Hand-over after the visit to a pool-equipment wholesaler, who sells to pool shops under his own label and reopens our price every autumn.

He wants a two-wheel suction pool cleaner. It hangs on the hose of the pool's filter pump, has no mains or battery, and wanders over the floor by itself until the pump stops. He takes 50,000 a year and expects about 60 euros ex works, with less at each round.

What it must do:
- Push into standard 38 mm (1 1/2 inch) pool hose. The pump gives 24 to 34 kPa of vacuum and 130 litres a minute or more.
- Travel at 0.1 to 0.2 m/s against a steady hose drag of 10 N.
- Run straight for 2 to 4 m, then turn by differing amounts, so that it doesn't repeat its track.
- Pass drain covers standing 5 mm proud without losing its suction.
- Sink by itself, yet weigh no more than 2.5 kg dry.
- Fit a carton of 340 x 260 x 280 mm inside.

What it must stand:
- Being hauled out by hand, full of water, at 100 N.
- A 30 N sideways tug from the hose, and a 50 N knock on the side of a wheel.
- A wheel jammed in a ladder while the pump pulls fully. Nothing may break.
- Years of sun, sand and chlorinated or salt water.

Shops must be able to match it to stronger pumps without tools, and to change worn parts with a screwdriver. A four-wheel version on the same body is planned, so leave somewhere to attach two rear arms.

On our side: we are an injection moulder with single-shot presses, and final assembly is handwork at benches, without glue or welding.

---

**What the water and the pool ask**

1. **Loads first.** A 10 N drag on tyres of 105 mm radius takes 1.05 N m at the wheels together. I design each wheel for 1.2 N m. The hard case is a jam. I assume that 22 of the pump's 34 kPa then act across the turbine, and 6 kPa in normal running. Throat, hose and leakage take the rest.

2. **Two 210 mm wheels with the body between them.** The carton limits the length to 260 mm. The body reaches no further forward or back than the tyres, so large wheels cost no length. The body can pitch about the axle, so something must prop it on the floor. The skirts do that (decision 8).

**Getting torque from suction**

3. **A rotor with six folding vanes.** The alternative is a wheel with stiff blades, driven by the jet. At 130 l/min the throat's jet runs at about 4.4 m/s and carries 2.17 kg/s x 4.4 = 9.6 N. On flat blades 35 mm from the axis that is 0.34 N m when stalled. Folding vanes reach to within 0.5 mm of a wall 51.5 mm from the axis in front, where the water rises, and fold to pass a floor and rear wall about 42 mm from the axis. They give 22 kPa x 51.2 x (51.5² - 41.5²)/2 = 0.52 N m stalled and 0.14 running. They also yield to grit. The rotor passes 0.15 litres a turn.

4. **The last reduction sits in the wheel.** A 12-tooth pinion drives two 28-tooth idlers and a 29-tooth gear. Shafts with ten-tooth pinions then drive a 158-tooth ring in each wheel, 38.2:1 in all. A jam therefore puts 0.52 x 38.2 = 20 N m on a wheel. A final gear on the axle inside the tub could have at most 41 mm radius above the floor, and its tooth would carry 490 N. At the ring's 79 mm it is 253 N.

**Steering without electrics**

5. **Reverse the left wheel, don't just stop it.** Turning about a stopped wheel, the right one travels 2π x 266 mm = 1.67 m for a full turn. With the left wheel reversing it travels 0.75 m, and the cleaner can turn away from a wall. Each wheel has a second gear of 129 teeth inside the ring. The left shaft swings 1.6 degrees about its crowned inner end, which moves its pinion 4.6 mm from one gear to the other. Only the left wheel uses the second gear, but both wheels come from one tool.

6. **A slow cam times the turns.** Six equal 38/12-tooth gears reduce the turbine's speed by 1008:1. Three run on the turbine shaft and three on one pin. One cam turn is 26 wheel turns, or 17 m. Five notches of different lengths give turns of up to 240, 420, 330, 450 and 300 degrees, with straight runs of about 2.7 m. Equal gears need one tool instead of six, which the price asks for.

7. **Cam for forward, springs for reverse.** The cam's lands hold the slide forward positively. At a notch, two springs move it back by 3.8 mm. They still give 2 x 1.77 N/mm x 7.7 mm = 27 N there. That holds the reverse gear up to an estimated 4 N m at the wheel; beyond it a tooth slips.

**Staying on the floor**

8. **Eight separate hinged skirts.** One stiff apron would lift off entirely on a drain cover. Here each 52 mm skirt lifts by itself, 15 degrees to a stop. On that stop it props the body against the drive's reaction and the hose's pull. The other row can droop by 30 degrees to stay on the floor. The front skirts carry 25 mm rollers. Each kilopascal held between the hinge rows, 214 x 73 mm, presses the cleaner down by 16 N.

9. **An inlet that unclips.** The throat is a piece of its own, held by two thumb latches, so that a shop can fit another opening for a stronger pump.

**Materials for sun, sand and water**

10. Chassis, shroud and handle are ASA, which stands sunlight. Gears, vanes, skirts and wheels are acetal, which runs wet without grease. The wheels, their clips and the swivel stand in daylight, where plain acetal chalks and grows brittle, so theirs is a UV-stabilised grade. The drive shafts and stub axles are PBT-GF30, which keeps its size and strength under water. The turbine shaft, pins, springs and screws are stainless 316. Tyres are TPU, moulded separately because our presses are single-shot, and stretched over ribs on the wheel. All these resins are denser than water, and slots in the shroud let most of the air out.

11. **Ball bearings only in the wheels.** Four bought 10 hex x 24 x 7 mm pool bearings carry them, as a knock at the rim tips a wheel with 50 N x 88.5 mm = 4.4 N m. Everything else turns in plain plastic bores.

**Making it at 50,000 a year**

- Chassis: one moulding; a slide on each side forms the bores, seats and pockets that open toward the wheels.
- Shroud and handle: walls of 2.5 mm; the shroud includes the upper half of the turbine chamber.
- Gears: recessed faces keep the sections even. The turbine hub's long bore is cored, then drilled to size.
- Shafts: one has core holes, the other also a lattice, so that neither is a solid 13 mm bar.
- Wheel: both gears point the same way out of the tool, so it needs no slide.
- Tyre: two plates close round a core disc, from which the tyre is peeled.
- Pins and turbine shaft: 6.35 mm wire, cut, chamfered and ground; the shaft's spigot is turned.
- Springs: coiled from 0.9 mm wire.
- Bought: wheel bearings and three 4.8 x 80 mm tapping screws. There are no cables. The hose is the owner's.

**Assembly**

1. Snap in the stub axles. Slide the vanes into the hub, lower it in and push the turbine shaft through from the right.
2. Fit the idlers with their pins, then inner bearing, drive gear, right shaft and outer bearing.
3. Thread the steering gears and cam on their pin and shaft one at a time, and snap in the shaft retainer.
4. Push in the left shaft. Turn a notch of the cam to the front, so that the roller can pass, and push in the slide with roller and springs. Ramps in its pocket squeeze the springs.
5. Fit the swivel to the shroud, lower the shroud, and drive one screw. Add the handle and its two.
6. Fit the skirts and the throat that shuts in the inner ones. Add the wheels and their clips. Nothing is glued or welded.

**Check against the brief**

- Hose: met, by a cone from 35 to 38.7 mm.
- Speed: to be tested, as water leaks past the vanes; 14 rpm gives 0.15 m/s and needs 80 of the 130 l/min. All 130 would give 0.25 m/s, so at least 26 must leak past the rotor or be led round it.
- Drag of 10 N: the torque allows about 50 N before losses. Grip is missed so far, by calculation. The rear skirts take 10 N x 210/57 = 37 N and the tyres need 20 N at a friction of 0.5, so about 3.6 kPa must hold under the body, and more to cover the skirts' own friction. At 130 l/min it won't: the runners stand 11.5 mm off the floor, and through those 2 x 74 x 11.5 = 1700 mm² the flow builds only some 2 kPa. The sides need lower runners or skirts of their own.
- Straight runs and turns: 2.7 m by calculation, to be tested. Up to 150 degrees of each turn come from play in the steering.
- Drain covers: to be tested. With the body level, the rear skirts lift to 6 mm above the floor and the front rollers to 8.8 mm. A row that already props the body has no lift left, so a cover then tips the body further. Each tyre's climbing lug also lifts its side by 11 mm once a turn, and the body leans for that moment.
- Sinking: to be tested. The resins are denser than water, but some air can stay in the shroud above its openings until the cleaner is tipped. If that keeps it afloat, the shroud needs vents at its highest points. Mass: 2.2 kg estimated, to be weighed.
- Carton: met, 303 x 232 x 247 mm with the lugs at their worst.
- Hauling out: to be tested. The screws share 100 N x 138/90 = 153 N, which is 0.4 MPa on about 12 mm of thread each.
- Hose tug: to be tested; it puts 30 N x 44.5 mm = 1.3 N m on the swivel's neck.
- Knock: to be tested; about 57 MPa at the mouth of the stub axle's socket, and 75 if it lands on the lug's tip, 116 mm out.
- Jammed wheel: missed so far, by estimate. The left side is weakest: its pinion probably slips at 12 to 15 N m, and the left shaft's worst corner is estimated at 110 MPa against some 130 for the resin. That is for a single load; the pinion slips as long as the jam lasts, and over many slips the resin bears less than half. So that corner must be relieved, or a slip clutch added.
- Sun and water: to be tested. The wheels, their clips and the swivel are the ones to watch, being acetal in daylight, though of a UV-stabilised grade. Chlorine attacks acetal too, so gears and vanes need a long soak in dosed water.
- Sand: open; wear of the plain bores and gear teeth has to be measured in sandy water.
- Matching to a pump: missed so far. The throat unclips by thumb, but the model has only the medium opening, and the inner skirts come loose with it. A second throat for stronger pumps must be added before release, its opening found by measuring wheel speed on such pumps; it costs another mould insert. A wider opening leaves the turbine more than the assumed 22 kPa in a jam, so the jammed wheel must be tested with that throat too.
- Worn parts: met for skirts, which unclip by hand at an estimated 60 to 70 N. Tyres and wheel bearings are to be tested: a tyre's lips must stretch by 11 % to pass the wheel's ribs, and the bearings are pressed in. Vanes are slow, as drawing the turbine shaft also frees the cam and three gears. A closed ring on the swivel would be snapped on for good, and a worn swivel would then mean a new shroud assembly. So the ring has a 3 mm slit. With handle and shroud off, a screwdriver twisted in it spreads the ring, which must open by 3.3 mm to pass the foot of the hose cone. A square step of 0.5 mm holds the ring, as a sloping one would spread it; whether it holds while a hose is pushed on, and under the 30 N tug, has to be tested.
- Four-wheel version: met, with two rear bosses, each 26.6 mm across inside and with a 22.5 mm hole in its end wall.
- Price: not costed; mouldings, bought parts and bench time must be added up against the 60 euros before we quote. Equal steering gears, one wheel tool, moulded bearings and only three screws serve it.

design.py (build123d, millimetres) builds the pieces and their assembly, and ends with product, the parts list, where each made piece names the folder of its shop programs. Its other words: bodies: what moves as one, the first standing still; joins: how the copies of a body hold; joints: a tree, each at 0 in the pose drawn; stops: copies that meet at the end of a range; loops: pins that close a linkage; couples: gears, screws, belts and cables; followers: pushed along until they touch; rolls: how it runs on the floor; springs: their two ends; order: each copy with the way it comes from, and how far; show: about six seconds of the product at work; along: threaded on before the wire is fixed; wobbles: wheels off centre; yearly: how many are made in a year; spec: the ratings, loads, sizes and flows of such a product; turn: leaves its place by turning; drives: what moves each axis. Part 1 of 3:

FILE: design.py
"""Two-wheel suction pool cleaner: a vane turbine drives both wheels, and a cam reverses the left one to steer."""

import math

from build123d import *


# x runs toward the right wheel, y forward; h is the height above the axle.
WALL = 2.5
DRAFT = 0.6  # degrees
PLAY = 0.2  # of a moulded running fit
GRIP = 0.04  # of a press fit, on each side

# Tyre and wheel; z runs outward from the tyre's middle plane
TYRE_R, TYRE_W, TREAD_W, TRACK = 105, 26, 23, 266
FINS, FIN_ROOT_R, FIN_TIP, FIN_FOOT = 80, 93, 2, 3
LUG_R, LUG_W = 116, 16
WEAR_GROUPS, WEAR_FINS, WEAR_R = (9, 36, 63), 9, 100  # the first fin of each group of wear marks
LEFT_LUG, RIGHT_LUG = 209, 31  # degrees from the top toward the rear
DISC_R, DISH_R, DISC_Z, DISH = 82.5, 62, 9, 3
RIM_R, RIM_Z = 83.5, -11
RIBS, RIB_R, RIB_W, RIB_Z = 44, 91.5, 2.4, 10.3
GROOVES, GROOVE_DEPTH = 3 * RIBS, 1.2  # in the tyre's channel: the ribs lie in every third one and drive it
STRETCH = 1  # the tyre is drawn as moulded: its radius is so much less than that of the ribs
HUB_R, HUB_Z0, HUB_Z1 = 14.3, -15, 14.5
CONE_R, CONE_FOOT_R, CONE_Z = 17.5, 23, 12
BEARING_AF, BEARING_D, BEARING_W = 10, 24, 7  # hexagon-bore pool bearing, 10 x 24 x 7
BALLS, BALL_R, BALL_D = 16, 9.15, 3
SPOKES, SPOKE_AT, TRIM_R, TRIM_Z, TRIM_WALL = 5, 28.5, 79.5, 18, 2
TIP_BORDER, TIP_SINK = 2.4, 1.3  # round the sunk end of each spoke
LEGS, LEG_R, LEG_W, LEG_CATCH_Z = 3, 16.4, 7, 9.3
CAP_R, CAP_SEAT_Z = 16, 15.5
STEM_D, CATCH_Z, PRONG_L = 6, -9, 9
AXLE_BARB, TONGUE_W, TONGUE_L = 0.5, 3.2, 11.5
AXLE_BOSS_X, AXLE_BOSS_D = 116.2, 16

# Gears: modules, teeth and profile shifts
MODULE, PINION_T, IDLER_T, DRIVE_T, REDUCTION_T, SHIFT = 1.125, 12, 28, 29, 38, 0.3
# The wheel gears have a contact ratio of 1.45 with their play taken up, and over 1.1 under load; between them the pinion passes through neutral.
WHEEL_MODULE, SHAFT_T, RING_T, INNER_T, SHAFT_SHIFT = 1, 10, 158, 129, 0.6
SHAFT_ROOT_R, SHAFT_TIP_R = 4.25, 6.48
RING_TEETH, INNER_TEETH = (1.8, -0.55, 2.15), (0.75, -1.7, 1.35)  # outer and inner radius from the pitch circle, and the width on it: of a gap, of a tooth
BACKLASH, MESH_ALLOWANCE = 0.2, 0.15  # the shafts lie deeper in the ring gears by the play that springs and tooth forces take up
SHAFT_Y = WHEEL_MODULE * (RING_T - SHAFT_T) / 2 + MESH_ALLOWANCE
IDLER_2_Y = SHAFT_Y - MODULE * (IDLER_T + DRIVE_T) / 2
IDLER_1_Y = IDLER_2_Y - MODULE * IDLER_T
TURBINE_Y = IDLER_1_Y - MODULE * ((PINION_T + IDLER_T) / 2 + SHIFT)
REDUCTION_Y = TURBINE_Y + MODULE * (PINION_T + REDUCTION_T) / 2
PIN_D, PIN_BORE, PIN_L, PIN_X = 6.35, 6.5, 58.8, 29.6  # 1/4 inch pins
SPIGOT_D, SPIGOT_L, TURBINE_SHAFT_L, PIN_CHAMFER = 4, 9, 186.8, 0.5
WHEEL_RATIO = DRIVE_T / PINION_T * RING_T / SHAFT_T
CAM_RATIO = (REDUCTION_T / PINION_T) ** 6
GEAR_X, GEAR_W = 31, 12
STACK_X, STACK_PITCH, STACK_W, STACK_L = -38, 5.8, 5, 11.4

# Turbine
VANES, SOCKET_R, SOCKET_D, SOCKET_WALL = 6, 20, 6.8, 2.3
HORN_R, HORN_T = 7.5, 2  # the long lip of a socket, on which the open vane lies
ROTOR_W, CORE_R, NECK_R = 51.2, 8.4, 8.1
NECK_GAP = 0.6  # round each neck in the chamber's wall: the shaft bows while the cam pushes the slide forward
ARM_T = 2.4  # thin, so that the core doesn't sink under it
HUB_ENDS, HUB_LAND = (STACK_X - STACK_PITCH + PLAY, GEAR_X + GEAR_W + 1.4), 44
VANE_CHORD, VANE_ARC, VANE_T = 32, 90, 2
VANE_LEAN, VANE_SWING = 84, (-2, 45)  # from the radius as drawn; from there to folded and to open
ROOT_BEAD, TIP_BEAD = (6.5, 6.1), 3.6  # the root bead is 1.2 to 2 wider than the socket's mouth
BEAD_POCKETS, VANE_TILT = 4, 10  # they core the root bead, at that angle to the square of the chord
CHAMBER_X, CHAMBER_REAR, CHAMBER_FRONT, CHAMBER_TOP = 29, -57, 42, 48
CHAMBER_R = 54  # from the throat up the wall is round about the rotor: 0.5 clear of an open vane, and too near for it to swing over centre
CHAMBER_PLAN = ((CHAMBER_X, CHAMBER_FRONT), (-CHAMBER_X, CHAMBER_FRONT), (-CHAMBER_X, CHAMBER_REAR), (CHAMBER_X, CHAMBER_REAR))

# Drive shafts and steering
SHAFT_D, SHAFT_END_X, TEETH_L, COLLAR_D, SHAFT_CORE_D = 13, 135, 16, 17.5, 5
MESH_X = (TRACK / 2 + RIM_Z + SHAFT_END_X) / 2
BUSH_D, BUSH_W, BUSH_X = (25.4, 26), 15, (66.5, 96.5)  # the inner one is smaller, as the bore is drafted
BUSH_LEAN = BUSH_W * math.tan(math.radians(DRAFT))  # bearings and seats taper alike
BUSH_FLANGE_D, FLANGE_SINK = 28.2, 1
BALL_X, SPLINE_X = 36, 41.6  # where the shafts end in the drive gear
LATTICE_FROM, LATTICE_CELLS, LATTICE_PITCH = 26, 6, 16.5
LATTICE_TIP, LATTICE_BLEND = 0.4, 8  # radii of a cell's ends, and of its sides, where the ribs meet and the shaft bends most
CAM_R, CAM_X, CAM_W, CAM_HUB_D = 36, -89, 7, 20
TURNS = (240, 420, 330, 450, 300)  # the most that the five notches turn the cleaner by
PLAY_TURN = 150  # of each turn: as the roller drops, the springs throw the cam ahead through the play of slide, spline and gears
DROP_ANGLE, RAMP_ANGLE, RAMP_TURN = 50, 35, 140  # the flanks that the roller runs down and up, and what the cleaner turns by meanwhile
ROLLER_D, ROLLER_W, ROLLER_PIN, TAIL_Z = 12, 8, 6, 3  # the roller's peg stands on the slide's tail
ROLLER_Y = TURBINE_Y + CAM_R + ROLLER_D / 2
SLIDE_X, SLIDE_W, SLIDE_R, SLIDE_BACK_Y, EAR_H, EAR_T = -99.6, 23.2, 13, 42, 23, 3.5
SWING = SHAFT_Y - WHEEL_MODULE * (INNER_T + SHAFT_T) / 2  # of the left pinion, from ring gear to inner gear
STROKE = round(SWING * (BALL_X - SLIDE_X) / (BALL_X + MESH_X), 1)
# With the slide back both springs give 27 N. That holds the reverse gear in up to 4 N m at the wheel, 1.8 times its rated share; a wheel that is jammed harder slips a tooth.
SPRING_D, SPRING_WIRE, SPRING_FITTED, SPRING_FREE, SPRING_COILS = 9, 0.9, 16, 27.5, 6
SPRING_X, SPRING_H, SPRING_Y = CAM_X - CAM_W / 2, 18.5, SLIDE_BACK_Y + EAR_T  # in the cam's plane, so that they don't twist the slide
SHOULDER_Y = SPRING_Y + SPRING_FREE - STROKE + PLAY  # the mouth of the slide's pocket takes the springs at their free length

# Chassis
SPLIT_H, FLOOR_H, REAR_Y, FRONT_Y, SIDE_X = 5, -44, -41, 96, 111.5
BAY_X, BAY_Y = 85, -54
ARM_X, ARM_BOSS_Y, ARM_BOSS_D, ARM_BORE = 98, -72.5, 31, 22.5
EAR = ((BAY_Y + WALL, 29.3), (-72, 29.6, 25), (-86.5, 25.4, 4), (-90.6, SPLIT_H, 50), (-86, -26.5, 4), (BAY_Y + WALL, -30.2))
RUNNER_H = -93.5
TROUGH_Y, RAMP_H, RAMP_SLOPE, INLET_H = 20.5, -57.5, 0.4, -60.2
RAIL_Y, RAIL_H, HOOK_H, HOOK, HOOKS = 28.5, -52.4, -55, 0.75, ((45, 65), (98, 107))
DECK_X, TUBE_X, TUBE_R, SADDLE_X, SADDLE_R = 44.5, 76, 5.7, 98.5, 8
PRONG_X, PRONG_W, PRONG_CATCH_H = 93.3, 5, -8  # the retainer's two prongs
BOSS_X, BOSS_R, POCKET_X = 64, 15.5, -85
SLOTS, SLOT_PITCH, SLOT_W = 36, 5.8, 2.8
POSTS, POST_D, POST_H = ((-36, -30), (36, -30), (0, 50)), 9, 66.5
SCREW_D, SCREW_L, PILOT_D = 4.8, 80, 3.8
LATCH_X, LATCH_W, LATCH_L = 31.3, 16, 26
PAWL_X, PAWL_H, PAWL_SLOPE, PAWL_CATCH, PAWL_T = 30.2, -48, 50, 0.8, 2.3  # the nose of the pawl that stands on each latch tab
NOTCH_H = -45.2  # the roof of the notches for the throat's ears
SHELF_X = 25  # the throat's shelves carry the inner skirt brackets
THROAT = ((9, -6, 8), (15, 15, 2), (-15, 15, 2), (-9, -6, 8))  # the medium opening, wide in front

# Shroud and handle
SHROUD_X = 115
CROWN = (99.5, 96.5, 95.5, 2.1, 2.15)  # at the sides: reach to the front, the rear and the top, fullness in front and behind
BARREL = (99.5, 90.5, 80, 2.15, 3)  # the same between the flares
FLARE_X = (84, 112)
TOWER = ((31, 62, 22), (56, 41, 34), (63, 6, 120), (50, -98, 25), (0, -104, 110))  # plan at TOWER_H
TOWER_H, TOWER_LEAN = 90, (15, 8, 6, 27, 25)  # lean of the sides from the front corner back, and of the front
TOWER_BLEND, WING_BLEND, WING_ROUND, GRIP_FLARE = 10, 8, 4.5, 0.4
SEAT = ((80, 67), (30, 90, 120), (-6, 101, 6), (-15, 84, 8), (-75, 103, 200), (-110, 114))  # where the handle lies on the tower
HANDLE_TOP = ((80, 71.5), (30, 94.5, 100), (-44, 122.5, 240), (-110, 137))
WELL, WELL_H = ((28, 58.5, 12), (48.5, 36.5, 22), (48.5, -38)), 28
BASIN, BASIN_H, BASIN_LEAN = ((26, 56, 14), (45.9, 34.5, 24), (45.9, -48, 40), (34, -72, 16)), 92, 4  # the handle's inner wall
TRAY_H, TRAY_R, TRAY_END, TRAY_STEP, DECK_H, DECK_SLOPE = 70.2, 7, -40.4, -14, 88, 9.8
BEAD_D, BEAD_H = (58, 53), 2  # the bevelled ring round the swivel's hole, at its foot and its top
GRIP_RIB_PITCH = 9
SEAM, SEAM_W, SEAM_DEPTH = ((113, 68), (85, 65, 60), (61, 67.5, 8), (37, 83.5, 8)), 1, 0.6  # the line across the shroud's front, in plan
LIP, LIP_H = 1.5, 2.5  # along its front edge
SWIVEL_Y, NECK_H, SWIVEL_TOP = 17.5, 56, 110.5
CONE_TIP_D, CONE_BASE_D, JOURNAL_D, FLANGE_D = 35, 38.7, 38, 41.6  # push-fit cone for 1 1/2 inch pool hose
WASHER_T, RING_D, RING_L = 2, 46, 9.6
RING_SEAT_D, RING_SLIT = 37.6, 3  # a screwdriver twisted in the slit spreads the ring, to take it off

# Skirts
SKIRT_PITCH, SKIRT_W, HINGE_Y, HINGE_H = 53.6, 52.4, 36.5, -85
HINGE_PIN, KNUCKLE_D, CLIP_W, CLIP_D, CLIP_MOUTH, STOP_Y, FLAP_T = 6, 8, 27, 9.6, -20, -3.8, 3.6
SKIRT_LIFT, SKIRT_DROOP = 15, 30  # degrees up and down from where a skirt lies on a level floor
FINGER_H, FINGER_T, BAR_H, BAR_REACH = 12.3, 2, 8.5, 2.8  # the stop that ends both
SKIRT_ROLLER_D, SKIRT_ROLLER_W, SKIRT_ROLLER_Y = 25, 14, 33
SKIRT_AXLE_D, AXLE_CLIP_D, AXLE_MOUTH = 4, 7, 10  # the clip opens forward, so that the floor and obstacles press the axle into its closed side
FLAP_ROOT = (-0.6, -6.15)
REAR_SKIRT = (FLAP_ROOT, (29.5, -26, 12.5), (33.2, -4.2))
FRONT_SKIRT = (FLAP_ROOT, (21, -15.4, 12), (SKIRT_ROLLER_Y + 7, -15.4, 6), (SKIRT_ROLLER_Y + 9, -10.5))  # it clears the floor at any lift


# ---------------------------------------------------------------- sketches and solids that the pieces share

def polar(radius, angle):
    return Vector(radius * math.cos(math.radians(angle)), radius * math.sin(math.radians(angle)))


def rounded_edges(points, radii, closed):
    """Lines through the points, with an arc of the given radius in each corner."""
    turns = []
    for k, (point, radius) in enumerate(zip(points, radii)):
        if radius <= 0:
            turns.append((point, None, point))
            continue
        back, on = (points[k - 1] - point).normalized(), (points[(k + 1) % len(points)] - point).normalized()
        half = math.radians(back.get_angle(on)) / 2
        leg = radius / math.tan(half)
        turns.append((point + back * leg, point + (back + on).normalized() * (radius / math.sin(half) - radius), point + on * leg))
    edges = []
    for k, (start, middle, end) in enumerate(turns):
        if middle is not None:
            edges.append(Edge.make_three_point_arc(start, middle, end))
        if closed or k < len(turns) - 1:
            edges.append(Edge.make_line(end, turns[(k + 1) % len(turns)][0]))
    return edges


def moved_in(corners, inset):
    """The points and radii of an outline whose sides are moved inward: by one size, or by one for each side."""
    points = [Vector(c[0], c[1]) for c in corners]
    ways = [(b - a).normalized() for a, b in zip(points, points[1:] + points[:1])]
    hand = math.copysign(1, sum(a.cross(b).Z for a, b in zip(points, points[1:] + points[:1])))
    insets = inset if isinstance(inset, (list, tuple)) else [inset] * len(points)
    moved, radii = [], []
    for k, corner in enumerate(corners):
        sine = ways[k - 1].cross(ways[k]).Z * hand
        moved.append(points[k] + (ways[k] * insets[k - 1] - ways[k - 1] * insets[k]) / sine if abs(sine) > 1e-9 else points[k])
        radii.append(max(corner[2] - math.copysign(1, sine) * (insets[k - 1] + insets[k]) / 2, 0.3) if len(corner) > 2 else 0)
    return moved, radii


def outline(corners, inset=0):
    """A sketch through corners (u, v) or (u, v, radius)."""
    face = Face(Wire(rounded_edges(*moved_in(corners, inset), True)))
    return face if face.normal_at().Z > 0 else -face


def both_sides(half):
    """The corners of a plan that is symmetric about x = 0, from those of its right half."""
    return [*half, *((-c[0], *c[1:]) for c in reversed(half) if c[0])]


def oblong(u0, u1, v0, v1, radius=0):
    return outline([(u, v, radius) if radius else (u, v) for u, v in ((u0, v0), (u1, v0), (u1, v1), (u0, v1))])


def disc(diameter, u=0, v=0):
    return Face(Wire.make_circle(diameter / 2, Plane((u, v, 0))))


def strip(corners, thickness):
    """A wall of even thickness along a line through corners, round at both ends."""
    path = Wire(rounded_edges([Vector(c[0], c[1]) for c in corners], [c[2] if len(c) > 2 else 0 for c in corners], False))
    face = Face(path.offset_2d(thickness / 2))
    return face if face.normal_at().Z > 0 else -face


def arch(y, radius, foot):
    """The side view of a round-topped rib about (y, 0), which widens down to its foot."""
    spread = radius - foot * math.tan(math.radians(DRAFT))
    edges = [Edge.make_three_point_arc((y + radius, 0), (y, radius), (y - radius, 0)), *Wire.make_polygon([(y - radius, 0), (y - spread, foot), (y + spread, foot), (y + radius, 0)], close=False).edges()]
    return Face(Wire(edges))


def merged(face, plus=(), less=()):
    for other in plus:
        face += other
    for other in less:
        face -= other
    return face.faces()[0]


def rise(face, start, end, draft=DRAFT):
    """A plan drawn along z from start to end; it narrows toward the end by the draft."""
    way = Vector(0, 0, abs(end - start))
    solid = Solid.extrude_taper(face, way, draft) if draft else Solid.extrude(face, way)
    return (solid if (solid.center().Z > 0) == (end > start) else solid.mirror(Plane.XY)).translate((0, 0, start))


def rib(x0, x1, y0, y1, top, foot=FLOOR_H):
    """A wall or block of the given plan at its top, which widens toward its foot."""
    more = abs(top - foot) * math.tan(math.radians(DRAFT))
    return rise(oblong(min(x0, x1) - more, max(x0, x1) + more, min(y0, y1) - more, max(y0, y1) + more), foot, top)


def both_ways(section, half):
    """A plan drawn from a parting at z = 0 to both sides, with draft; section gives it for an inset."""
    lean = half * math.tan(math.radians(DRAFT))
    return Solid.make_loft([section(inset).outer_wire().translate((0, 0, z)) for inset, z in ((lean, -half), (0, 0), (lean, half))], ruled=True)


def across(face, start, end, draft=0):
    """A side view (y, h) drawn along x from start to end."""
    return rise(face, start, end, draft).transform_shape(Plane.YZ.reverse_transform)


def along(face, start, end, draft=0):
    """A rear view (x, h) drawn along y from start to end."""
    return rise(face, -start, -end, draft).transform_shape(Plane.XZ.reverse_transform)


def turned(corners):
    """A half section (radius, z) turned about z."""
    return Solid.revolve(outline(corners).rotate(Axis.X, 90), 360, Axis.Z)


def tooth_outline(module, teeth, tip, root, shift=0.0, thin=0.0, z=0.0):
    """Involute teeth of 20 degrees between two radii, one centred on x; each is thinner than nominal by thin."""
    pressure, pitch = math.radians(20), module * teeth / 2
    base = pitch * math.cos(pressure)
    involute = lambda angle: math.tan(angle) - angle
    at_base = (module * (math.pi / 2 + 2 * shift * math.tan(pressure)) - thin) / (2 * pitch) + involute(pressure)
    half = lambda r: math.degrees(at_base - involute(math.acos(min(base / r, 1))))
    low = max(base, root)
    edges = []
    for k in range(teeth):
        middle = 360 * k / teeth
        point = lambda r, side, at=middle: polar(r, at + side * half(r)) + Vector(0, 0, z)
        for side in (-1, 1):
            flank = [point(r, side) for r in (low, (low + tip) / 2, tip)][::-side]
            flank = [Edge.make_three_point_arc(*flank)]
            foot = [Edge.make_line(*[point(root, side), point(low, side)][::-side])] if low > root else []
            edges += foot + flank + [Edge.make_line(point(tip, -1), point(tip, 1))] if side < 0 else flank + foot
        edges.append(Edge.make_line(point(root, 1), point(root, -1, middle + 360 / teeth)))
    return Wire(edges)


def toothed(module, teeth, tip, root, start, end, shift=0.0, thin=BACKLASH / 2, draft=0.0):
    """Teeth along z from start to end; with draft, they are thinner and lower at the end."""
    first = tooth_outline(module, teeth, tip, root, shift, thin, start)
    if not draft:
        return Solid.extrude(Face(first), (0, 0, end - start))
    lean = abs(end - start) * math.tan(math.radians(draft))
    return Solid.make_loft([first, tooth_outline(module, teeth, tip - lean, root - lean, shift, thin + 2 * lean, end)], ruled=True)


def spur(teeth, start, end, shift=0.0, thin=BACKLASH / 2, draft=0.0, room=0.0):
    """Teeth of the turbine's gear trains; room makes them a socket for the same teeth."""
    pitch = MODULE * (teeth / 2 + shift)
    return toothed(MODULE, teeth, pitch + MODULE * (0.85 if shift > 0 else 1) + room, pitch - 1.25 * MODULE + room, start, end, shift, thin - 2 * room, draft)


def shaft_teeth(start, end, room=0.0):
    """The pinion and spline of the drive shafts, drafted toward the end; room makes them a socket."""
    return toothed(WHEEL_MODULE, SHAFT_T, SHAFT_TIP_R + room, SHAFT_ROOT_R + room, start, end, SHAFT_SHIFT, -2 * room, 0.52)


# ---------------------------------------------------------------- wheels

def tread():
    """The tyre's side view: round-tipped fins, and the climbing lug on x in place of three of them."""
    step, edges = 360 / FINS, []
    foot_r = FIN_ROOT_R + 2

    def flank(k, side):
        if k % FINS == 0:
            return [Vector(foot_r, side * (LUG_W + 2) / 2), Vector(LUG_R - LUG_W / 2, side * LUG_W / 2)]
        return [p.rotate(Axis.Z, k * step) for p in (Vector(foot_r, side * FIN_FOOT / 2), Vector(TYRE_R - FIN_TIP / 2, side * FIN_TIP / 2))]

    places = [0, *range(2, FINS - 1)]
    for k, following in zip(places, [*places[1:], FINS]):
        (a, b), (d, c), e = flank(k, -1), flank(k, 1), flank(following, -1)[0]
        edges += [Edge.make_line(a, b), Edge.make_three_point_arc(b, polar(TYRE_R if k else LUG_R, k * step), c), Edge.make_line(c, d),
                  Edge.make_three_point_arc(d, (d + e).normalized() * FIN_ROOT_R, e)]
    return Face(Wire(edges))


def lug_hollow(grow=0.0):
    return across(oblong(-4 - grow, 4 + grow, -5.5 - grow, 5.5 + grow, 2), RIM_R + 5, LUG_R - 5 + grow, 2)


def make_tyre():
    side, lip, groove, floor = TYRE_W / 2, DISC_R + 0.1, RIB_Z + PLAY, RIB_R - STRETCH
    with BuildPart() as tyre:
        extrude(tread(), amount=side, both=True)
        # the bore: two lips, and between them a grooved channel that is stretched over the wheel's ribs
        half = [(lip + 3, side), (lip, side - 1.2)]
        add(turned([(0, side), *half, *((r, -z) for r, z in reversed(half)), (0, -side)]), mode=Mode.SUBTRACT)
        seat = [(floor - GROOVE_DEPTH, -RIB_W / 2 - PLAY), (floor, -RIB_W / 2 - 0.1), (floor, RIB_W / 2 + 0.1), (floor - GROOVE_DEPTH, RIB_W / 2 + PLAY)]
        channel = outline([tuple(Vector(point).rotate(Axis.Z, 360 * k / GROOVES - 90 - RIGHT_LUG))[:2] for k in range(GROOVES) for point in seat])
        add(rise(channel, -groove, groove, 0), mode=Mode.SUBTRACT)
        # wear marks at both ends of three groups of fins
        add([rise(disc(4, WEAR_R), z * side, z * (side - 3), 0).rotate(Axis.Z, -360 * (first + k) / FINS)
             for first in WEAR_GROUPS for k in range(WEAR_FINS) for z in (-1, 1)])
        # the sides lean in toward the tips
        half = [(0, side), (FIN_ROOT_R - 2, side), (TYRE_R + 0.5, TREAD_W / 2), (LUG_R + 1, TREAD_W / 2)]
        add(turned([*half, *((r, -z) for r, z in reversed(half))]), mode=Mode.INTERSECT)
        # the lug is slotted where the gaps between its fins would be
        add([rise(oblong(FIN_ROOT_R, TYRE_R - 1, -1.7, 1.7, 1.6), z * side, z * 7.5).rotate(Axis.Z, y * 180 / FINS) for y in (-1, 1) for z in (-1, 1)], mode=Mode.SUBTRACT)
        # and hollowed from inside the tyre
        add(lug_hollow(), mode=Mode.SUBTRACT)
    return tyre.part


def wheel_face(drop=0.0):
    """The wheel's outer face from the hub to the rim."""
    return [(r, z - drop) for r, z in ((CONE_R, CONE_Z), (CONE_FOOT_R, DISC_Z), (DISH_R, DISC_Z), (DISC_R, DISC_Z + DISH))]


def wheel_teeth(teeth, sizes, start, end):
    """Teeth so many that their flanks are flat, thick at the pitch circle; the draft thins them toward the end."""
    pitch, lean = WHEEL_MODULE * teeth / 2, math.tan(math.radians(20))
    tip, root, thick = pitch + sizes[0], pitch + sizes[1], sizes[2]
    half = lambda r: math.degrees((thick / 2 - (r - pitch) * lean) / pitch)
    corners = [tuple(polar(r, 360 * k / teeth + side * half(r)))[:2] for k in range(teeth) for r, side in ((root, -1), (tip, -1), (tip, 1), (root, 1))]
    wide, narrow = ([p + Vector(0, 0, z) for p in moved_in(corners, abs(z - start) * math.tan(math.radians(0.52)))[0]] for z in (start, end))
    walls = [[wide[k - 1], wide[k], narrow[k], narrow[k - 1]] for k in range(len(corners))]
    return Solid(Shell([Face(Wire.make_polygon(points)) for points in (wide, narrow, *walls)]))


def make_wheel():
    ring, inner = WHEEL_MODULE * RING_T / 2, WHEEL_MODULE * INNER_T / 2
    seat, foot = BEARING_D / 2 - GRIP, DISC_Z - 0.6
    with BuildPart() as wheel:
        # dished disc, hub and rim
        add(turned([(seat - 1.2, CONE_Z), *wheel_face(), (DISC_R, RIB_Z), (RIM_R, RIB_Z), (RIM_R - 0.2, -RIB_Z), (DISC_R - 0.2, -RIB_Z), (DISC_R - 0.2, RIM_Z), (ring - 1.5, RIM_Z), (ring - 1.5, foot),
                    *wheel_face(WALL)[2::-1], (seat - 1.2, CONE_Z - WALL)]))
        add(turned([(0, HUB_Z0), (HUB_R - 0.2, HUB_Z0), (HUB_R + 0.1, CONE_Z - 1), (HUB_R, HUB_Z1), (0, HUB_Z1)]))
        # ribs that carry the tyre
        fin = rise(oblong(DISC_R - 1, RIB_R + 1, -RIB_W / 2, RIB_W / 2), RIB_Z, -RIB_Z, 0.52) & turned([(0, RIB_Z), (RIB_R, RIB_Z), (RIB_R, 3), (RIB_R - 0.15, -RIB_Z), (0, -RIB_Z)])
        add([fin.rotate(Axis.Z, 360 * k / RIBS) for k in range(RIBS)])
        # two bearing seats with lead-ins, and the shoulder between them
        add(turned([(0, HUB_Z0), (seat + 0.4, HUB_Z0), (seat, HUB_Z0 + 0.4), (seat, HUB_Z0 + BEARING_W), (seat - 1, HUB_Z0 + BEARING_W), (seat - 1.2, HUB_Z1 - BEARING_W),
                    (seat, HUB_Z1 - BEARING_W), (seat, HUB_Z1 - 0.4), (seat + 0.4, HUB_Z1), (0, HUB_Z1)]), mode=Mode.SUBTRACT)
        # notches for the trim's legs
        notch = rise(oblong(LEG_R - 0.1, CONE_R + 2.5, -LEG_W / 2 - 0.1, LEG_W / 2 + 0.1), HUB_Z1, DISC_Z - 2, 0)
        add([notch.rotate(Axis.Z, 360 * k / LEGS) for k in range(LEGS)], mode=Mode.SUBTRACT)
        # ring gear for running forward, cut into the rim, and inner gear for reversing; both have a gap on x
        add(wheel_teeth(RING_T, RING_TEETH, RIM_Z, foot) - rise(disc(2 * ring - 4), RIM_Z, foot, 0), mode=Mode.SUBTRACT)
        add(wheel_teeth(INNER_T, INNER_TEETH, foot - 0.4, RIM_Z).rotate(Axis.Z, 180 / INNER_T) - rise(disc(2 * inner - 8.4), RIM_Z, foot))
    return wheel.part


def star(z, inset=0.0):
    """The trim's five hooked spokes at a height z: their flanks lean in, the hooked one most."""
    spoke = [(25.6, -16.4, 8), (63, -10.4, 2), (77.8, -19.4, 5), (TRIM_R + 0.8, -2, 60), (78.8, 12.6, 5)]
    lean = [0.4, 0.25, 0.15, 0.15, 0.2]
    corners = [(*tuple(Vector(u, v).rotate(Axis.Z, SPOKE_AT + 360 * k / SPOKES))[:2], r) for k in range(SPOKES) for u, v, r in spoke]
    return outline(corners, [inset + slope * (z - DISC_Z) for slope in lean] * SPOKES).outer_wire().translate((0, 0, z))


def trim_body(inset=0.0):
    """The trim as a solid; with an inset, the room under it."""
    crown = [(0, TRIM_Z - 1), (CAP_R, TRIM_Z - 1), (24, TRIM_Z), (45, TRIM_Z, 300), (DISC_R, TRIM_Z - 2.2 - (inset and TIP_SINK / 2))]
    foot = [(0, 0), (DISC_R, 0)] if inset else [(0, CONE_Z), *wheel_face()]
    return Solid.make_loft([star(DISC_Z - 1, inset), star(TRIM_Z + 0.5, inset)], ruled=True) & turned([*foot, *((r, z - inset, *more) for r, z, *more in reversed(crown))])


def leg_slot():
    return rise(oblong(HUB_R - 2, LEG_R, -LEG_W / 2, LEG_W / 2), LEG_CATCH_Z, TRIM_Z, 0)


def leg_gap():
    """It frees a leg from the sleeve on both sides, so that the leg bends over its whole length."""
    return rise(oblong(LEG_R - 0.5, LEG_R + 3, -LEG_W / 2 - 1.2, LEG_W / 2 + 1.2), CONE_Z - 1, CAP_SEAT_Z - 0.6, 1)


def make_trim():
    with BuildPart() as trim:
        add(trim_body())
        flanks = [face for face in trim.faces() if abs(face.normal_at().Z) < 0.5]
        fillet([edge for face in flanks for edge in face.edges() if edge.bounding_box().min.Z > TRIM_Z - 3.5], 1.2)
        add(trim_body(TRIM_WALL), mode=Mode.SUBTRACT)
        # the end of each spoke sinks away inside a raised border
        inside = Solid.make_loft([star(TRIM_Z - 3.5, TIP_BORDER + 1), star(TRIM_Z, TIP_BORDER - 2)], ruled=True)
        add(inside & turned([(56, TRIM_Z), (56, TRIM_Z - 0.2), (DISC_R, TRIM_Z - 2.2 - TIP_SINK), (DISC_R, TRIM_Z)]), mode=Mode.SUBTRACT)
        # sleeve over the wheel's hub, with the seat of the clip's cap
        add(turned([(0, CONE_Z), (CONE_R, CONE_Z), (CONE_R + 0.5, TRIM_Z - 2), (0, TRIM_Z - 2)]))
        add(turned([(0, CONE_Z), (HUB_R + 0.4, CONE_Z), (HUB_R + 0.15, CONE_Z + 0.5), (HUB_R + 0.1, CAP_SEAT_Z), (CAP_R + 0.3, CAP_SEAT_Z), (CAP_R + 0.4, TRIM_Z), (0, TRIM_Z)]), mode=Mode.SUBTRACT)
        # three barbed legs key it to the wheel; the slot over each barb lies under the cap
        leg = along(outline([(LEG_R, LEG_CATCH_Z), (LEG_R - 0.6, LEG_CATCH_Z), (LEG_R - 0.6, LEG_CATCH_Z - 0.6), (LEG_R + 0.3, LEG_CATCH_Z - 2.2),
                             (LEG_R + 1.1, LEG_CATCH_Z - 2.2), (LEG_R + 1.4, CONE_Z), (LEG_R + 1.6, CAP_SEAT_Z + 1), (LEG_R, CAP_SEAT_Z + 1)]), -LEG_W / 2, LEG_W / 2)
        add([cut.rotate(Axis.Z, 360 * k / LEGS) for cut in (leg_slot(), leg_gap()) for k in range(LEGS)], mode=Mode.SUBTRACT)
        add([leg.rotate(Axis.Z, 360 * k / LEGS) for k in range(LEGS)])
        # pry notch beside the cap
        add(along(outline([(CAP_R, CAP_SEAT_Z), (24, TRIM_Z), (CAP_R, TRIM_Z)]), -3, 3).rotate(Axis.Z, SPOKE_AT - 105), mode=Mode.SUBTRACT)
    return trim.part


def make_wheel_clip():
    stem, nose = STEM_D / 2, CATCH_Z - 4
    with BuildPart() as clip:
        # domed cap, a pad that bears on the bearing's inner ring, and the stem; its barbs hold 70 N and then let go, so that it can be pried off
        add(turned([(0, TRIM_Z + 0.5), (6, TRIM_Z + 0.5, 40), (CAP_R, TRIM_Z - 0.6, 0.8), (CAP_R, CAP_SEAT_Z + 0.4, 0.4), (7, CAP_SEAT_Z), (6.6, HUB_Z1 + 0.3), (stem, HUB_Z1 + PLAY),
                    (stem, CATCH_Z), (stem + 0.6, CATCH_Z - 0.28), (stem + 0.6, CATCH_Z - 1), (stem - 0.6, nose), (0, nose)]))
        # the stem is grooved down to a web, and its end is slit into two prongs
        slit = lambda half, top: outline([(-half, nose - 1), (half, nose - 1), (half, top, 1), (-half, top, 1)])
        add([along(slit(1.2, CAP_SEAT_Z + 0.2), side * CAP_R, side, 1) for side in (-1, 1)], mode=Mode.SUBTRACT)
        add([along(slit(1.35, CATCH_Z + PRONG_L), side * 4, 0, 1) for side in (-1, 1)], mode=Mode.SUBTRACT)
        # flats on the barbs, so that they pass the axle's bore when the prongs close
        add([along(oblong(-5, 5, nose - 1, CATCH_Z + 0.5), side * 5, side * 2) for side in (-1, 1)], mode=Mode.SUBTRACT)
    return clip.part


def hexagon(across_flats):
    return outline([tuple(polar(across_flats / math.sqrt(3), 30 + 60 * k))[:2] for k in range(6)])


def make_stub_axle():
    wall, foot = AXLE_BOSS_X - TRACK / 2, SADDLE_X + WALL + PLAY - TRACK / 2
    with BuildPart() as axle:
        # hexagon shank for the chassis, collar, and hexagon for the bearings
        add(rise(hexagon(BEARING_AF + GRIP), wall, foot, 0))
        add(rise(disc(14), wall, HUB_Z0))
        add(rise(hexagon(BEARING_AF - 0.08), HUB_Z0, HUB_Z1, 0))
        add(turned([(0, foot), (4.5, foot), (7.5, foot + 3), (7.5, HUB_Z1 - 3), (4.5, HUB_Z1), (0, HUB_Z1)]), mode=Mode.INTERSECT)
        # two tongues are slit out of the shank's flats; their barbs catch in the saddle's window
        flat = BEARING_AF / 2
        barb = outline([(flat - 1.5, foot), (flat - 0.5, foot), (flat + AXLE_BARB, foot + 1.7), (flat + AXLE_BARB, foot + WALL - 2 * PLAY), (flat - 1.5, foot + WALL - 2 * PLAY)])
        add([along(barb, -TONGUE_W / 2, TONGUE_W / 2).rotate(Axis.Z, angle) for angle in (0, 180)])
        slits = [oblong(*sorted((end * (TONGUE_W / 2 - 0.1), end * (TONGUE_W / 2 + 0.9))), foot - 1, foot + TONGUE_L, 0.4) for end in (-1, 1)]
        add([across(slit, side * 6, side * 2, 1) for slit in slits for side in (-1, 1)], mode=Mode.SUBTRACT)
        # bore for the clip, with the step that its barbs catch behind
        add(turned([(0, foot), (3.95, foot), (3.7, CATCH_Z + 0.1), (3.1, CATCH_Z + 0.1), (3.32, HUB_Z1 - 0.6), (3.8, HUB_Z1), (0, HUB_Z1)]), mode=Mode.SUBTRACT)
    return axle.part


def make_bearing_inner():
    with BuildPart() as ring:
        with BuildSketch():
            Circle(BALL_R - 0.95)
            add(hexagon(BEARING_AF), mode=Mode.SUBTRACT)
        extrude(amount=BEARING_W)
        with Locations((0, 0, BEARING_W / 2)):
            Torus(BALL_R, BALL_D / 2 + 0.04, mode=Mode.SUBTRACT)
    return ring.part


def make_bearing_outer():
    with BuildPart() as ring:
        add(turned([(10, 0), (BEARING_D / 2 - 0.3, 0), (BEARING_D / 2, 0.3), (BEARING_D / 2, BEARING_W - 0.3), (BEARING_D / 2 - 0.3, BEARING_W), (10, BEARING_W)]))
        with Locations((0, 0, BEARING_W / 2)), PolarLocations(BALL_R, BALLS):
            Sphere(BALL_D / 2, arc_size1=-70, arc_size2=70)
    return ring.part


# ---------------------------------------------------------------- shroud, handle and swivel

def hull_section(x, inset):
    """The shroud's arch at x: the barrel, flaring out to the crown beside each wheel."""
    share = min(max((abs(x) - FLARE_X[0]) / (FLARE_X[1] - FLARE_X[0]), 0), 1)
    blend, slope = share * share * (3 - 2 * share), 6 * share * (1 - share) * (CROWN[2] - BARREL[2]) / (FLARE_X[1] - FLARE_X[0])
    front, rear, top, full_front, full_rear = (a + (b - a) * blend for a, b in zip(BARREL, CROWN))
    points = []
    for angle in range(0, 181, 15):
        way = polar(1, angle)
        reach, full = (front, full_front) if angle < 90 else (rear, full_rear)
        radius = (abs(way.X / (reach - inset)) ** full + abs(way.Y / (top - inset * math.hypot(1, slope))) ** full) ** (-1 / full)
        points.append(Vector(x, radius * way.X - 0.02 * radius * way.X * way.Y, radius * way.Y))
    ends = [Vector(0, -0.02, 1), Vector(0, -0.02, -1)]
    feet = [points[0] - ends[0] * (4 + inset), points[-1] + ends[1] * (4 + inset)]
    arch = Edge.make_spline(points, [end * 25 for end in ends], parameters=list(range(13)), scale=False)
    return Wire([Edge.make_line(feet[0], points[0]), arch, Edge.make_line(points[-1], feet[1]), Edge.make_line(feet[1], feet[0])])


def tower(inset, low, high):
    """The leaning outside that the shroud's tower and the handle share."""
    lean = [*TOWER_LEAN[:4], *TOWER_LEAN[3::-1], TOWER_LEAN[4]]
    corners = lambda h: [(x, y, r + (y < BAY_Y and x > 0) * GRIP_FLARE * (h - TOWER_H)) for x, y, r in TOWER]  # the grip's corners round off upward
    plan = lambda h: outline(both_sides(corners(h)), [inset / math.cos(math.radians(a)) + (h - TOWER_H) * math.tan(math.radians(a)) for a in lean])
    return Solid.make_loft([plan(h).outer_wire().translate((0, 0, h)) for h in (low, high)], ruled=True)


def below(line, drop=0.0):
    """All that lies under a side line, which runs from the front to the rear."""
    return across(outline([*line, (line[-1][0], 0), (line[0][0], 0)], [drop] * (len(line) - 1) + [0] * 3), -80, 80)


def rear_bay(inset=0.0):
    """The room behind the shroud, between its two wings."""
    return rise(outline(both_sides([(BAY_X + 0.5, REAR_Y + 1, WING_BLEND), (BAY_X + 3.5, -130)]), -inset), 112, -10, 0.52)


def shroud_body(inset=0.0):
    """The shroud as a solid; with an inset, the room inside it."""
    body = Solid.make_loft([hull_section(x, inset) for x in range(-119, 120, 7)]).fuse(tower(inset, 30, 110)).cut(rear_bay(inset))
    curves = lambda: [(edge, edge @ 0.5) for edge in body.edges().filter_by(GeomType.BSPLINE)]
    # the tower blends into the barrel, and the wings' upper edges are rounded
    body = body.fillet(TOWER_BLEND + inset, [edge for edge, p in curves() if 40 < p.Z < 82 and abs(p.X) < 70 and p.Y > REAR_Y + 5 and abs((edge % 0.5).Z) < 0.9])
    body = body.fillet(WING_ROUND - inset, [edge for edge, p in curves() if 75 < abs(p.X) < BAY_X + 5 and p.Y < REAR_Y + 5 and p.Z > 70])
    if not inset:
        body = body.fuse(tower(0.1, SPLIT_H, 110) & rib(-70, 70, REAR_Y + 0.5, REAR_Y + 8, 110, SPLIT_H))
    body = body.cut(across(oblong(-100, 100, 60, 120), -70, 70).cut(below(SEAT, inset)) & tower(-2, 62, 115))
    body = body & rise(oblong(inset - SHROUD_X, SHROUD_X - inset, -110, 110), -inset, 120)
    if not inset:
        body = body.fillet(1.2, [edge for edge, p in curves() if abs(p.X) > SHROUD_X - 2 and p.Z > 50])
    # slots for the trailing arms of the four-wheel version
    slots = [rise(oblong(*sorted((side * (ARM_X - inset), side * (SHROUD_X - WALL + inset))), -110, -85.5 + inset), 60, -10) for side in (-1, 1)]
    return body.cut(*slots)


def well(inset=0.0):
    """The well in the tower that holds the swivel and the screw posts; with a negative inset, its wall."""
    return rise(outline(both_sides(WELL), [inset] * 2 + [inset * 2] + [inset] * 3), 110, WELL_H + WALL + inset)


def rounded_sides(body):
    """A half of the turbine chamber, with the edges of its two side walls rounded."""
    return body.fillet(1.5, [edge for edge in body.edges() if abs(edge.center().X) > 1 and abs(edge.center().Z - SPLIT_H) > 0.1])


def dome(inset=0.0):
    """The upper half of the turbine chamber with its outlet neck; with an inset, the room inside."""
    side = [(CHAMBER_REAR, SPLIT_H), (-55.5, 25, 35), (-43.5, 40, 4), (-22, CHAMBER_TOP, 40), (CHAMBER_FRONT - 0.6, CHAMBER_TOP, 20), (CHAMBER_FRONT, SPLIT_H)]
    plan = rise(oblong(inset - CHAMBER_X, CHAMBER_X - inset, -60, 60), SPLIT_H - inset, 60)
    neck = rise(disc(FLANGE_D + 0.9 + 2 * (WALL - inset), 0, SWIVEL_Y), WELL_H - 2, NECK_H - inset)
    body = across(outline(side, [inset] * 5 + [-inset]), -40, 40) & plan
    return (body if inset else rounded_sides(body)).fuse(neck)


def shroud_rim_cuts():
    """What the chassis takes out of the shroud's lower edge."""
    inside = SHROUD_X - WALL - 0.6
    ear = outline([(REAR_Y - 0.2, -1), (REAR_Y - 0.2, SPLIT_H), (-48.6, 29.6), (-72, 29.9, 25), (-84, 26.6), (-100, 26.6), (-100, -1)])
    window = outline([(-46, -1), (-40, 70, 34), (42, 70, 34), (48, -1)])
    cuts = [across(oblong(-100, REAR_Y + 8, -1, SPLIT_H), -inside, inside)]
    for side in (-1, 1):
        cuts += [across(ear, side * (BAY_X - 9), side * (ARM_X + 0.6)), across(oblong(-100, -70, -1, 30), side * (ARM_X + 0.6), side * inside),
                 across(window, side * (SHROUD_X - 5), side * 150), across(arch(ARM_BOSS_Y, ARM_BOSS_D / 2 + 0.4, -1), side * inside, side * 150),
                 across(arch(SHAFT_Y - SWING / 2, (SHAFT_D + SWING) / 2 + 1, -1), side * inside, side * 150)]
    return cuts


def tray_notch(grow=0.0, flare=BASIN_LEAN):
    """The rear view of the handle's tray."""
    x = BASIN[1][0] - (BASIN_H - TRAY_H) * math.tan(math.radians(BASIN_LEAN)) - (flare > BASIN_LEAN) * 0.9
    return outline(both_sides([(x, TRAY_H, TRAY_R), (x + 70 * math.tan(math.radians(flare)), TRAY_H + 70)]), -grow)


def post(x, y, low, high, grow=0.0):
    """A screw post of the shroud: it tapers both ways from the floor of the well."""
    return turned([(0, low), (POST_D / 2 + grow, low), (POST_D / 2 + 0.4 + grow, WELL_H + 1), (POST_D / 2 + grow, high), (0, high)]).translate((x, y, 0))


def make_shroud():
    with BuildPart() as shroud:
        add(shroud_body())
        add(shroud_body(WALL).cut(well(-WALL)), mode=Mode.SUBTRACT)
        add(well(), mode=Mode.SUBTRACT)
        add(shroud_rim_cuts(), mode=Mode.SUBTRACT)
        # the line across the front, and the lip along its lower edge
        add(rise(strip(both_sides(SEAM), SEAM_W), 30, 80, 0).cut(shroud_body(SEAM_DEPTH)), mode=Mode.SUBTRACT)
        add(across(outline([(CROWN[0] - 1.5, 0), (CROWN[0] + LIP, 0), (CROWN[0] + LIP - 0.1, LIP_H, 0.8), (CROWN[0] - 1.5, LIP_H + 1)]), 1.2 - SHROUD_X, SHROUD_X - 1.2))
        # raised panel on the rear wall, and the notch for the handle's tray
        add(across(outline([(REAR_Y + 1.5, SPLIT_H), (REAR_Y - 1.8, SPLIT_H), (REAR_Y + 0.6, TRAY_H), (REAR_Y + 1.5, TRAY_H)]), -40, 40) & rise(oblong(-35, 35, -50, -30), SPLIT_H, TRAY_H))
        add(along(tray_notch(PLAY), -45, -34), mode=Mode.SUBTRACT)
        # upper half of the turbine chamber; under the well its walls taper the other way
        add(dome())
        add(rib(-CHAMBER_X - 0.05, CHAMBER_X + 0.05, REAR_Y + 2, CHAMBER_FRONT + 0.05, SPLIT_H, WELL_H + 1))
        add([post(x, y, SPLIT_H, POST_H - (WALL if x else 0)) for x, y in POSTS])
        add([rib(side * (CHAMBER_X - 2), side * (WELL[1][0] - 0.2), -1, 0.4, CHAMBER_TOP - 4, WELL_H + 1) for side in (-1, 1)])
        # ribs on the middle line tie the neck to the rear wall, and the front post to neck and well
        neck, front = FLANGE_D / 2 + WALL - 1, POSTS[2][1]
        add([rib(-0.6, 0.6, y0, y1, top, WELL_H + 1) for y0, y1, top in ((WELL[2][1] - 0.5, SWIVEL_Y - neck, NECK_H - 1.5), (SWIVEL_Y + neck, front, NECK_H - 1.5), (front, WELL[0][1] + 0.5, POST_H - 3))])
        add(dome(WALL), mode=Mode.SUBTRACT)
        # rebate for the chassis's lip, notches for the turbine's necks, and the swivel's bore
        add(rise(outline(CHAMBER_PLAN, WALL / 2 - 0.1), SPLIT_H - 1, SPLIT_H + 1.7, 0), mode=Mode.SUBTRACT)
        add(across(disc(2 * (NECK_R + NECK_GAP), TURBINE_Y, 0), -CHAMBER_X - 1, CHAMBER_X + 1), mode=Mode.SUBTRACT)
        add(rise(disc(CONE_BASE_D + 0.4, 0, SWIVEL_Y), NECK_H + 1, NECK_H - 5, 0), mode=Mode.SUBTRACT)
        add([turned([(0, 0), (SCREW_D / 2 + 0.5, 0), (SCREW_D / 2 + 0.15, WELL_H + 1), (SCREW_D / 2 + 0.5, POST_H + 1), (0, POST_H + 1)]).translate((x, y, 0)) for x, y in POSTS], mode=Mode.SUBTRACT)
        # drain slots in the well, and the oval vent in front that lets the air out
        add([rise(oblong(side * 39 - 2.5, side * 39 + 2.5, y - 7, y + 7, 2.4), WELL_H - 1, WELL_H + 4, 0) for side in (-1, 1) for y in (-14, 14)], mode=Mode.SUBTRACT)
        add([rise(oblong(side * 18 - 7, side * 18 + 7, 45, 50, 2.4), WELL_H - 1, WELL_H + 4, 0) for side in (-1, 1)], mode=Mode.SUBTRACT)
        add([rise(oblong(4 * k - 1.1, 4 * k + 1.1, 75.5 - half, 75.5 + half, 1), 45, 75) for k, half in ((-3, 2.2), (-2, 3.4), (-1, 4), (0, 4.2), (1, 4), (2, 3.4), (3, 2.2))], mode=Mode.SUBTRACT)
    return shroud.part


def basin(inset=0.0):
    """The inner wall of the handle's loop; with an inset, the opening."""
    return rise(outline(both_sides(BASIN), inset - (140 - BASIN_H) * math.tan(math.radians(BASIN_LEAN))), 140, 60, BASIN_LEAN)


def tray(inset=0.0):
    """The deck round the swivel and the finger pocket behind it; with an inset, the room above them."""
    end = TRAY_END - inset
    side = [(70, DECK_H - (70 - TRAY_STEP) * math.tan(math.radians(DECK_SLOPE))), (TRAY_STEP, DECK_H, 3), (TRAY_STEP - 2, TRAY_H + WALL, 3), (end + 0.3, TRAY_H + WALL), (end - 0.7, 140), (70, 140)]
    return across(outline(side, [inset - WALL] * 3 + [0] * 3), -60, 60) & along(tray_notch(-inset, 14), -50, 75) & basin(inset)


def grip_ribs():
    """Ribs across the channel under the loop."""
    blade = rise(oblong(-0.85, 0.85, -16, 16), 132, 92, 0.52)
    rear = [blade.rotate(Axis.Z, 30 * math.copysign(1, k)).translate((GRIP_RIB_PITCH * (k - math.copysign(0.5, k)), -84, 0)) for k in (-4, -3, -2, -1, 1, 2, 3, 4)]
    sides = [blade.rotate(Axis.Z, 90).translate((side * 48, -69 + GRIP_RIB_PITCH * k, 0)) for side in (-1, 1) for k in range(4)]
    return [rib & below([(y, h + 1.5, *r) for y, h, *r in HANDLE_TOP]) for rib in rear + sides]

def make_handle():
    with BuildPart() as handle:
        add(tower(0, 60, 140) & below(HANDLE_TOP))
        fillet([e for e in handle.edges() if e.bounding_box().min.Z > 70 and e.bounding_box().size.Y + e.bounding_box().size.X > 0 and abs(e.center().X) + abs(e.center().Y) > 45], 2.5)
        add(below(SEAT), mode=Mode.SUBTRACT)
        add(tray() & below(HANDLE_TOP, 1))
        # channel under the loop, ribbed behind the shroud
        add((tower(WALL, 55, 140) & below(HANDLE_TOP, WALL)).cut(basin(), *grip_ribs()), mode=Mode.SUBTRACT)
        # sunk screw bosses, and the collar round the swivel
        add([rise(disc(14.4, x, y), TRAY_H + 5, POST_H - WALL) for x, y in POSTS[:2]])
        add(rise(disc(RING_D + 9, 0, SWIVEL_Y), DECK_H, TRAY_H + 2))
        add([tray(WALL), basin(WALL) & across(oblong(-100, TRAY_END - 1, 60, 140), -60, 60)], mode=Mode.SUBTRACT)
        add([rise(disc(10.6, x, y), TRAY_H + 12, POST_H) for x, y in POSTS[:2]], mode=Mode.SUBTRACT)
        add([rise(disc(SCREW_D + 0.5, x, y), POST_H + 1, POST_H - 4, 0) for x, y in POSTS[:2]], mode=Mode.SUBTRACT)
        # the ring on the sloping deck, and an air slot before and behind it
        deck = Pos(0, SWIVEL_Y, DECK_H - (SWIVEL_Y - TRAY_STEP) * math.tan(math.radians(DECK_SLOPE))) * Rot(-DECK_SLOPE, 0, 0)
        add(deck * turned([(0, -1), (BEAD_D[0] / 2 + 0.6, -1), (BEAD_D[1] / 2, BEAD_H), (0, BEAD_H)]))
        add([rise(oblong(-3, 3, y - 0.8, y + 0.8, 0.7), DECK_H + 1, TRAY_H + 4, 0) for y in (SWIVEL_Y - 28.6, SWIVEL_Y + 30)], mode=Mode.SUBTRACT)
        add(rise(disc(RING_D + 4.5, 0, SWIVEL_Y), DECK_H + 5, TRAY_H), mode=Mode.SUBTRACT)
    return handle.part


def make_swivel_cone():
    foot, step = NECK_H - 2 * WALL, NECK_H + WASHER_T + RING_L + 0.4
    with BuildPart() as cone:
        # flange under the neck, journal, the ring's seat with the step that it snaps behind, and the hose cone; the step is square, as a slope would spread the slit ring
        add(turned([(JOURNAL_D / 2 - 2.4, foot), (FLANGE_D / 2, foot), (FLANGE_D / 2, NECK_H - WALL - PLAY), (JOURNAL_D / 2, NECK_H - WALL - PLAY), (JOURNAL_D / 2, NECK_H + WASHER_T), (RING_SEAT_D / 2, NECK_H + WASHER_T), (RING_SEAT_D / 2, step),
                    (CONE_BASE_D / 2, step), (CONE_TIP_D / 2, SWIVEL_TOP, 1.2), (CONE_TIP_D / 2 - 2.4, SWIVEL_TOP, 0.5), (JOURNAL_D / 2 - 2.6, step)]))
    return cone.part


def make_swivel_washer():
    with BuildPart() as washer:
        Cylinder(RING_D / 2 + 0.5, WASHER_T, align=(Align.CENTER, Align.CENTER, Align.MIN))
        Hole(CONE_BASE_D / 2 + 0.1)
    return washer.part


def make_swivel_ring():
    bore = RING_SEAT_D / 2 + 0.02
    with BuildPart() as ring:
        add(turned([(bore + 0.7, 0), (RING_D / 2, 0), (RING_D / 2, 2), (bore + 2.6, 3.5), (bore + 2, RING_L, 0.8), (bore, RING_L), (bore + 0.08, 1.5)]))
        add(rise(oblong(0, RING_D, -RING_SLIT / 2, RING_SLIT / 2), -1, RING_L + 1), mode=Mode.SUBTRACT)
    return ring.part


def make_screw():
    with BuildPart() as screw:
        add(turned([(0, -SCREW_L), (0.5, -SCREW_L), (SCREW_D / 2, 3.84 - SCREW_L), (SCREW_D / 2, 0), (4.55, 0), (4.55, 2.3), (3.05, 3.98), (0, 3.98)]))
        add([rise(oblong(-2.4, 2.4, -0.5, 0.5), 4, 1.6, 8).rotate(Axis.Z, angle) for angle in (0, 90)], mode=Mode.SUBTRACT)
    return screw.part


# ---------------------------------------------------------------- chassis and throat

def tub(inset=0.0, bay=False, top=SPLIT_H):
    """The side view of the chassis: in the middle, or in the bays beside the wheels."""
    rear = [(BAY_Y, SPLIT_H), (BAY_Y + 0.5, -29, 4), (-34, FLOOR_H, 4)] if bay else [(REAR_Y, SPLIT_H), (REAR_Y + 0.8, -31, 15), (-33, FLOOR_H, 4)]
    front = [(-20, FLOOR_H), (-20, SPLIT_H)] if bay else [(FRONT_Y - 0.7, FLOOR_H, 45), (FRONT_Y, SPLIT_H)]
    return outline(rear + front, [inset] * 4 + [SPLIT_H - top])


def chamber(inset=0.0):
    """The lower half of the turbine chamber; with an inset, the room inside."""
    side = [(CHAMBER_REAR, SPLIT_H), (CHAMBER_REAR + 0.5, FLOOR_H, 44), (TURBINE_Y + CHAMBER_R, FLOOR_H), (CHAMBER_FRONT, SPLIT_H)]
    body = across(outline(side, [inset] * 3 + [-inset]), -40, 40) & rise(oblong(inset - CHAMBER_X, CHAMBER_X - inset, -60, 60), SPLIT_H + inset, -50)
    corner = merged(oblong(TURBINE_Y, CHAMBER_FRONT + 1, -CHAMBER_R + inset + 1, 0), less=[disc(2 * (CHAMBER_R - inset), TURBINE_Y)])
    return (body if inset else rounded_sides(body)).cut(across(corner, -40, 40))


def over_ramps(drop=0.0):
    """All that lies above the two ramps that lead the water to the throat."""
    return along(outline(both_sides([(CHAMBER_X, RAMP_H - drop), (120, RAMP_H - drop - (120 - CHAMBER_X) * RAMP_SLOPE), (120, 20)])), -30, 30)


def chassis_rooms():
    """What is open from above: tub, bays and the troughs over the ramps."""
    inside = SIDE_X - 3
    rooms = [across(tub(WALL, top=7), -120, 120) & rise(oblong(-inside, inside, -60, 110), 7, -50)]
    rooms += [across(tub(WALL, True, 7), -120, 120) & rise(oblong(*sorted((side * (BAY_X + WALL), side * inside)), -60, 0), 7, -50) for side in (-1, 1)]
    return rooms + [over_ramps() & rise(oblong(x0, x1, WALL - TROUGH_Y, TROUGH_Y - WALL), FLOOR_H + 3, -95) for x0, x1 in ((1 - SADDLE_X, -CHAMBER_X - 0.5), (CHAMBER_X + 0.5, DECK_X))]


def slide_pocket(inset=0.0):
    """The side view of the steering slide's pocket."""
    back, nose, ear = SLIDE_BACK_Y - STROKE - PLAY, SLIDE_R + 0.4, EAR_H + 0.7
    half = [(back, ear), (SHOULDER_Y, ear), (SHOULDER_Y, nose), (SHAFT_Y + nose + 0.3, nose, nose - 1)]
    return outline([*half, *((y, -h, *r) for y, h, *r in reversed(half))], inset)


def spring_rails():
    """Each spring stands on two rails in the pocket, whose ramps squeeze it as the slide is pushed in."""
    seat, deep = SPRING_Y + SPRING_FITTED, POCKET_X - WALL + 0.5
    plan = outline([(deep, SHOULDER_Y + 1), (deep, seat), (SPRING_X - SPRING_D / 2 - 0.4, seat), (-SIDE_X, SHOULDER_Y), (-SIDE_X, SHOULDER_Y + 1)])
    places = [way * SPRING_H + offset for way in (-1, 1) for offset in (-2.1, 2.1)]
    return [across(oblong(seat - 1, SHOULDER_Y + 2, h - 0.9, h + 0.9), deep, -SIDE_X, 0.52) & rise(plan, -30, 30, 0) for h in places]


def axle_window(side):
    """The slot across the end of a stub axle's socket, in which its barbs catch."""
    half = BEARING_AF / 2 + AXLE_BARB + PLAY
    return rise(oblong(*sorted((side * (SADDLE_X + WALL - 0.1), side * (SADDLE_X + 2 * WALL + 0.1))), -half - 0.1, half + 0.1), SADDLE_R + 1, -TONGUE_W / 2 - 0.5, 0.52)
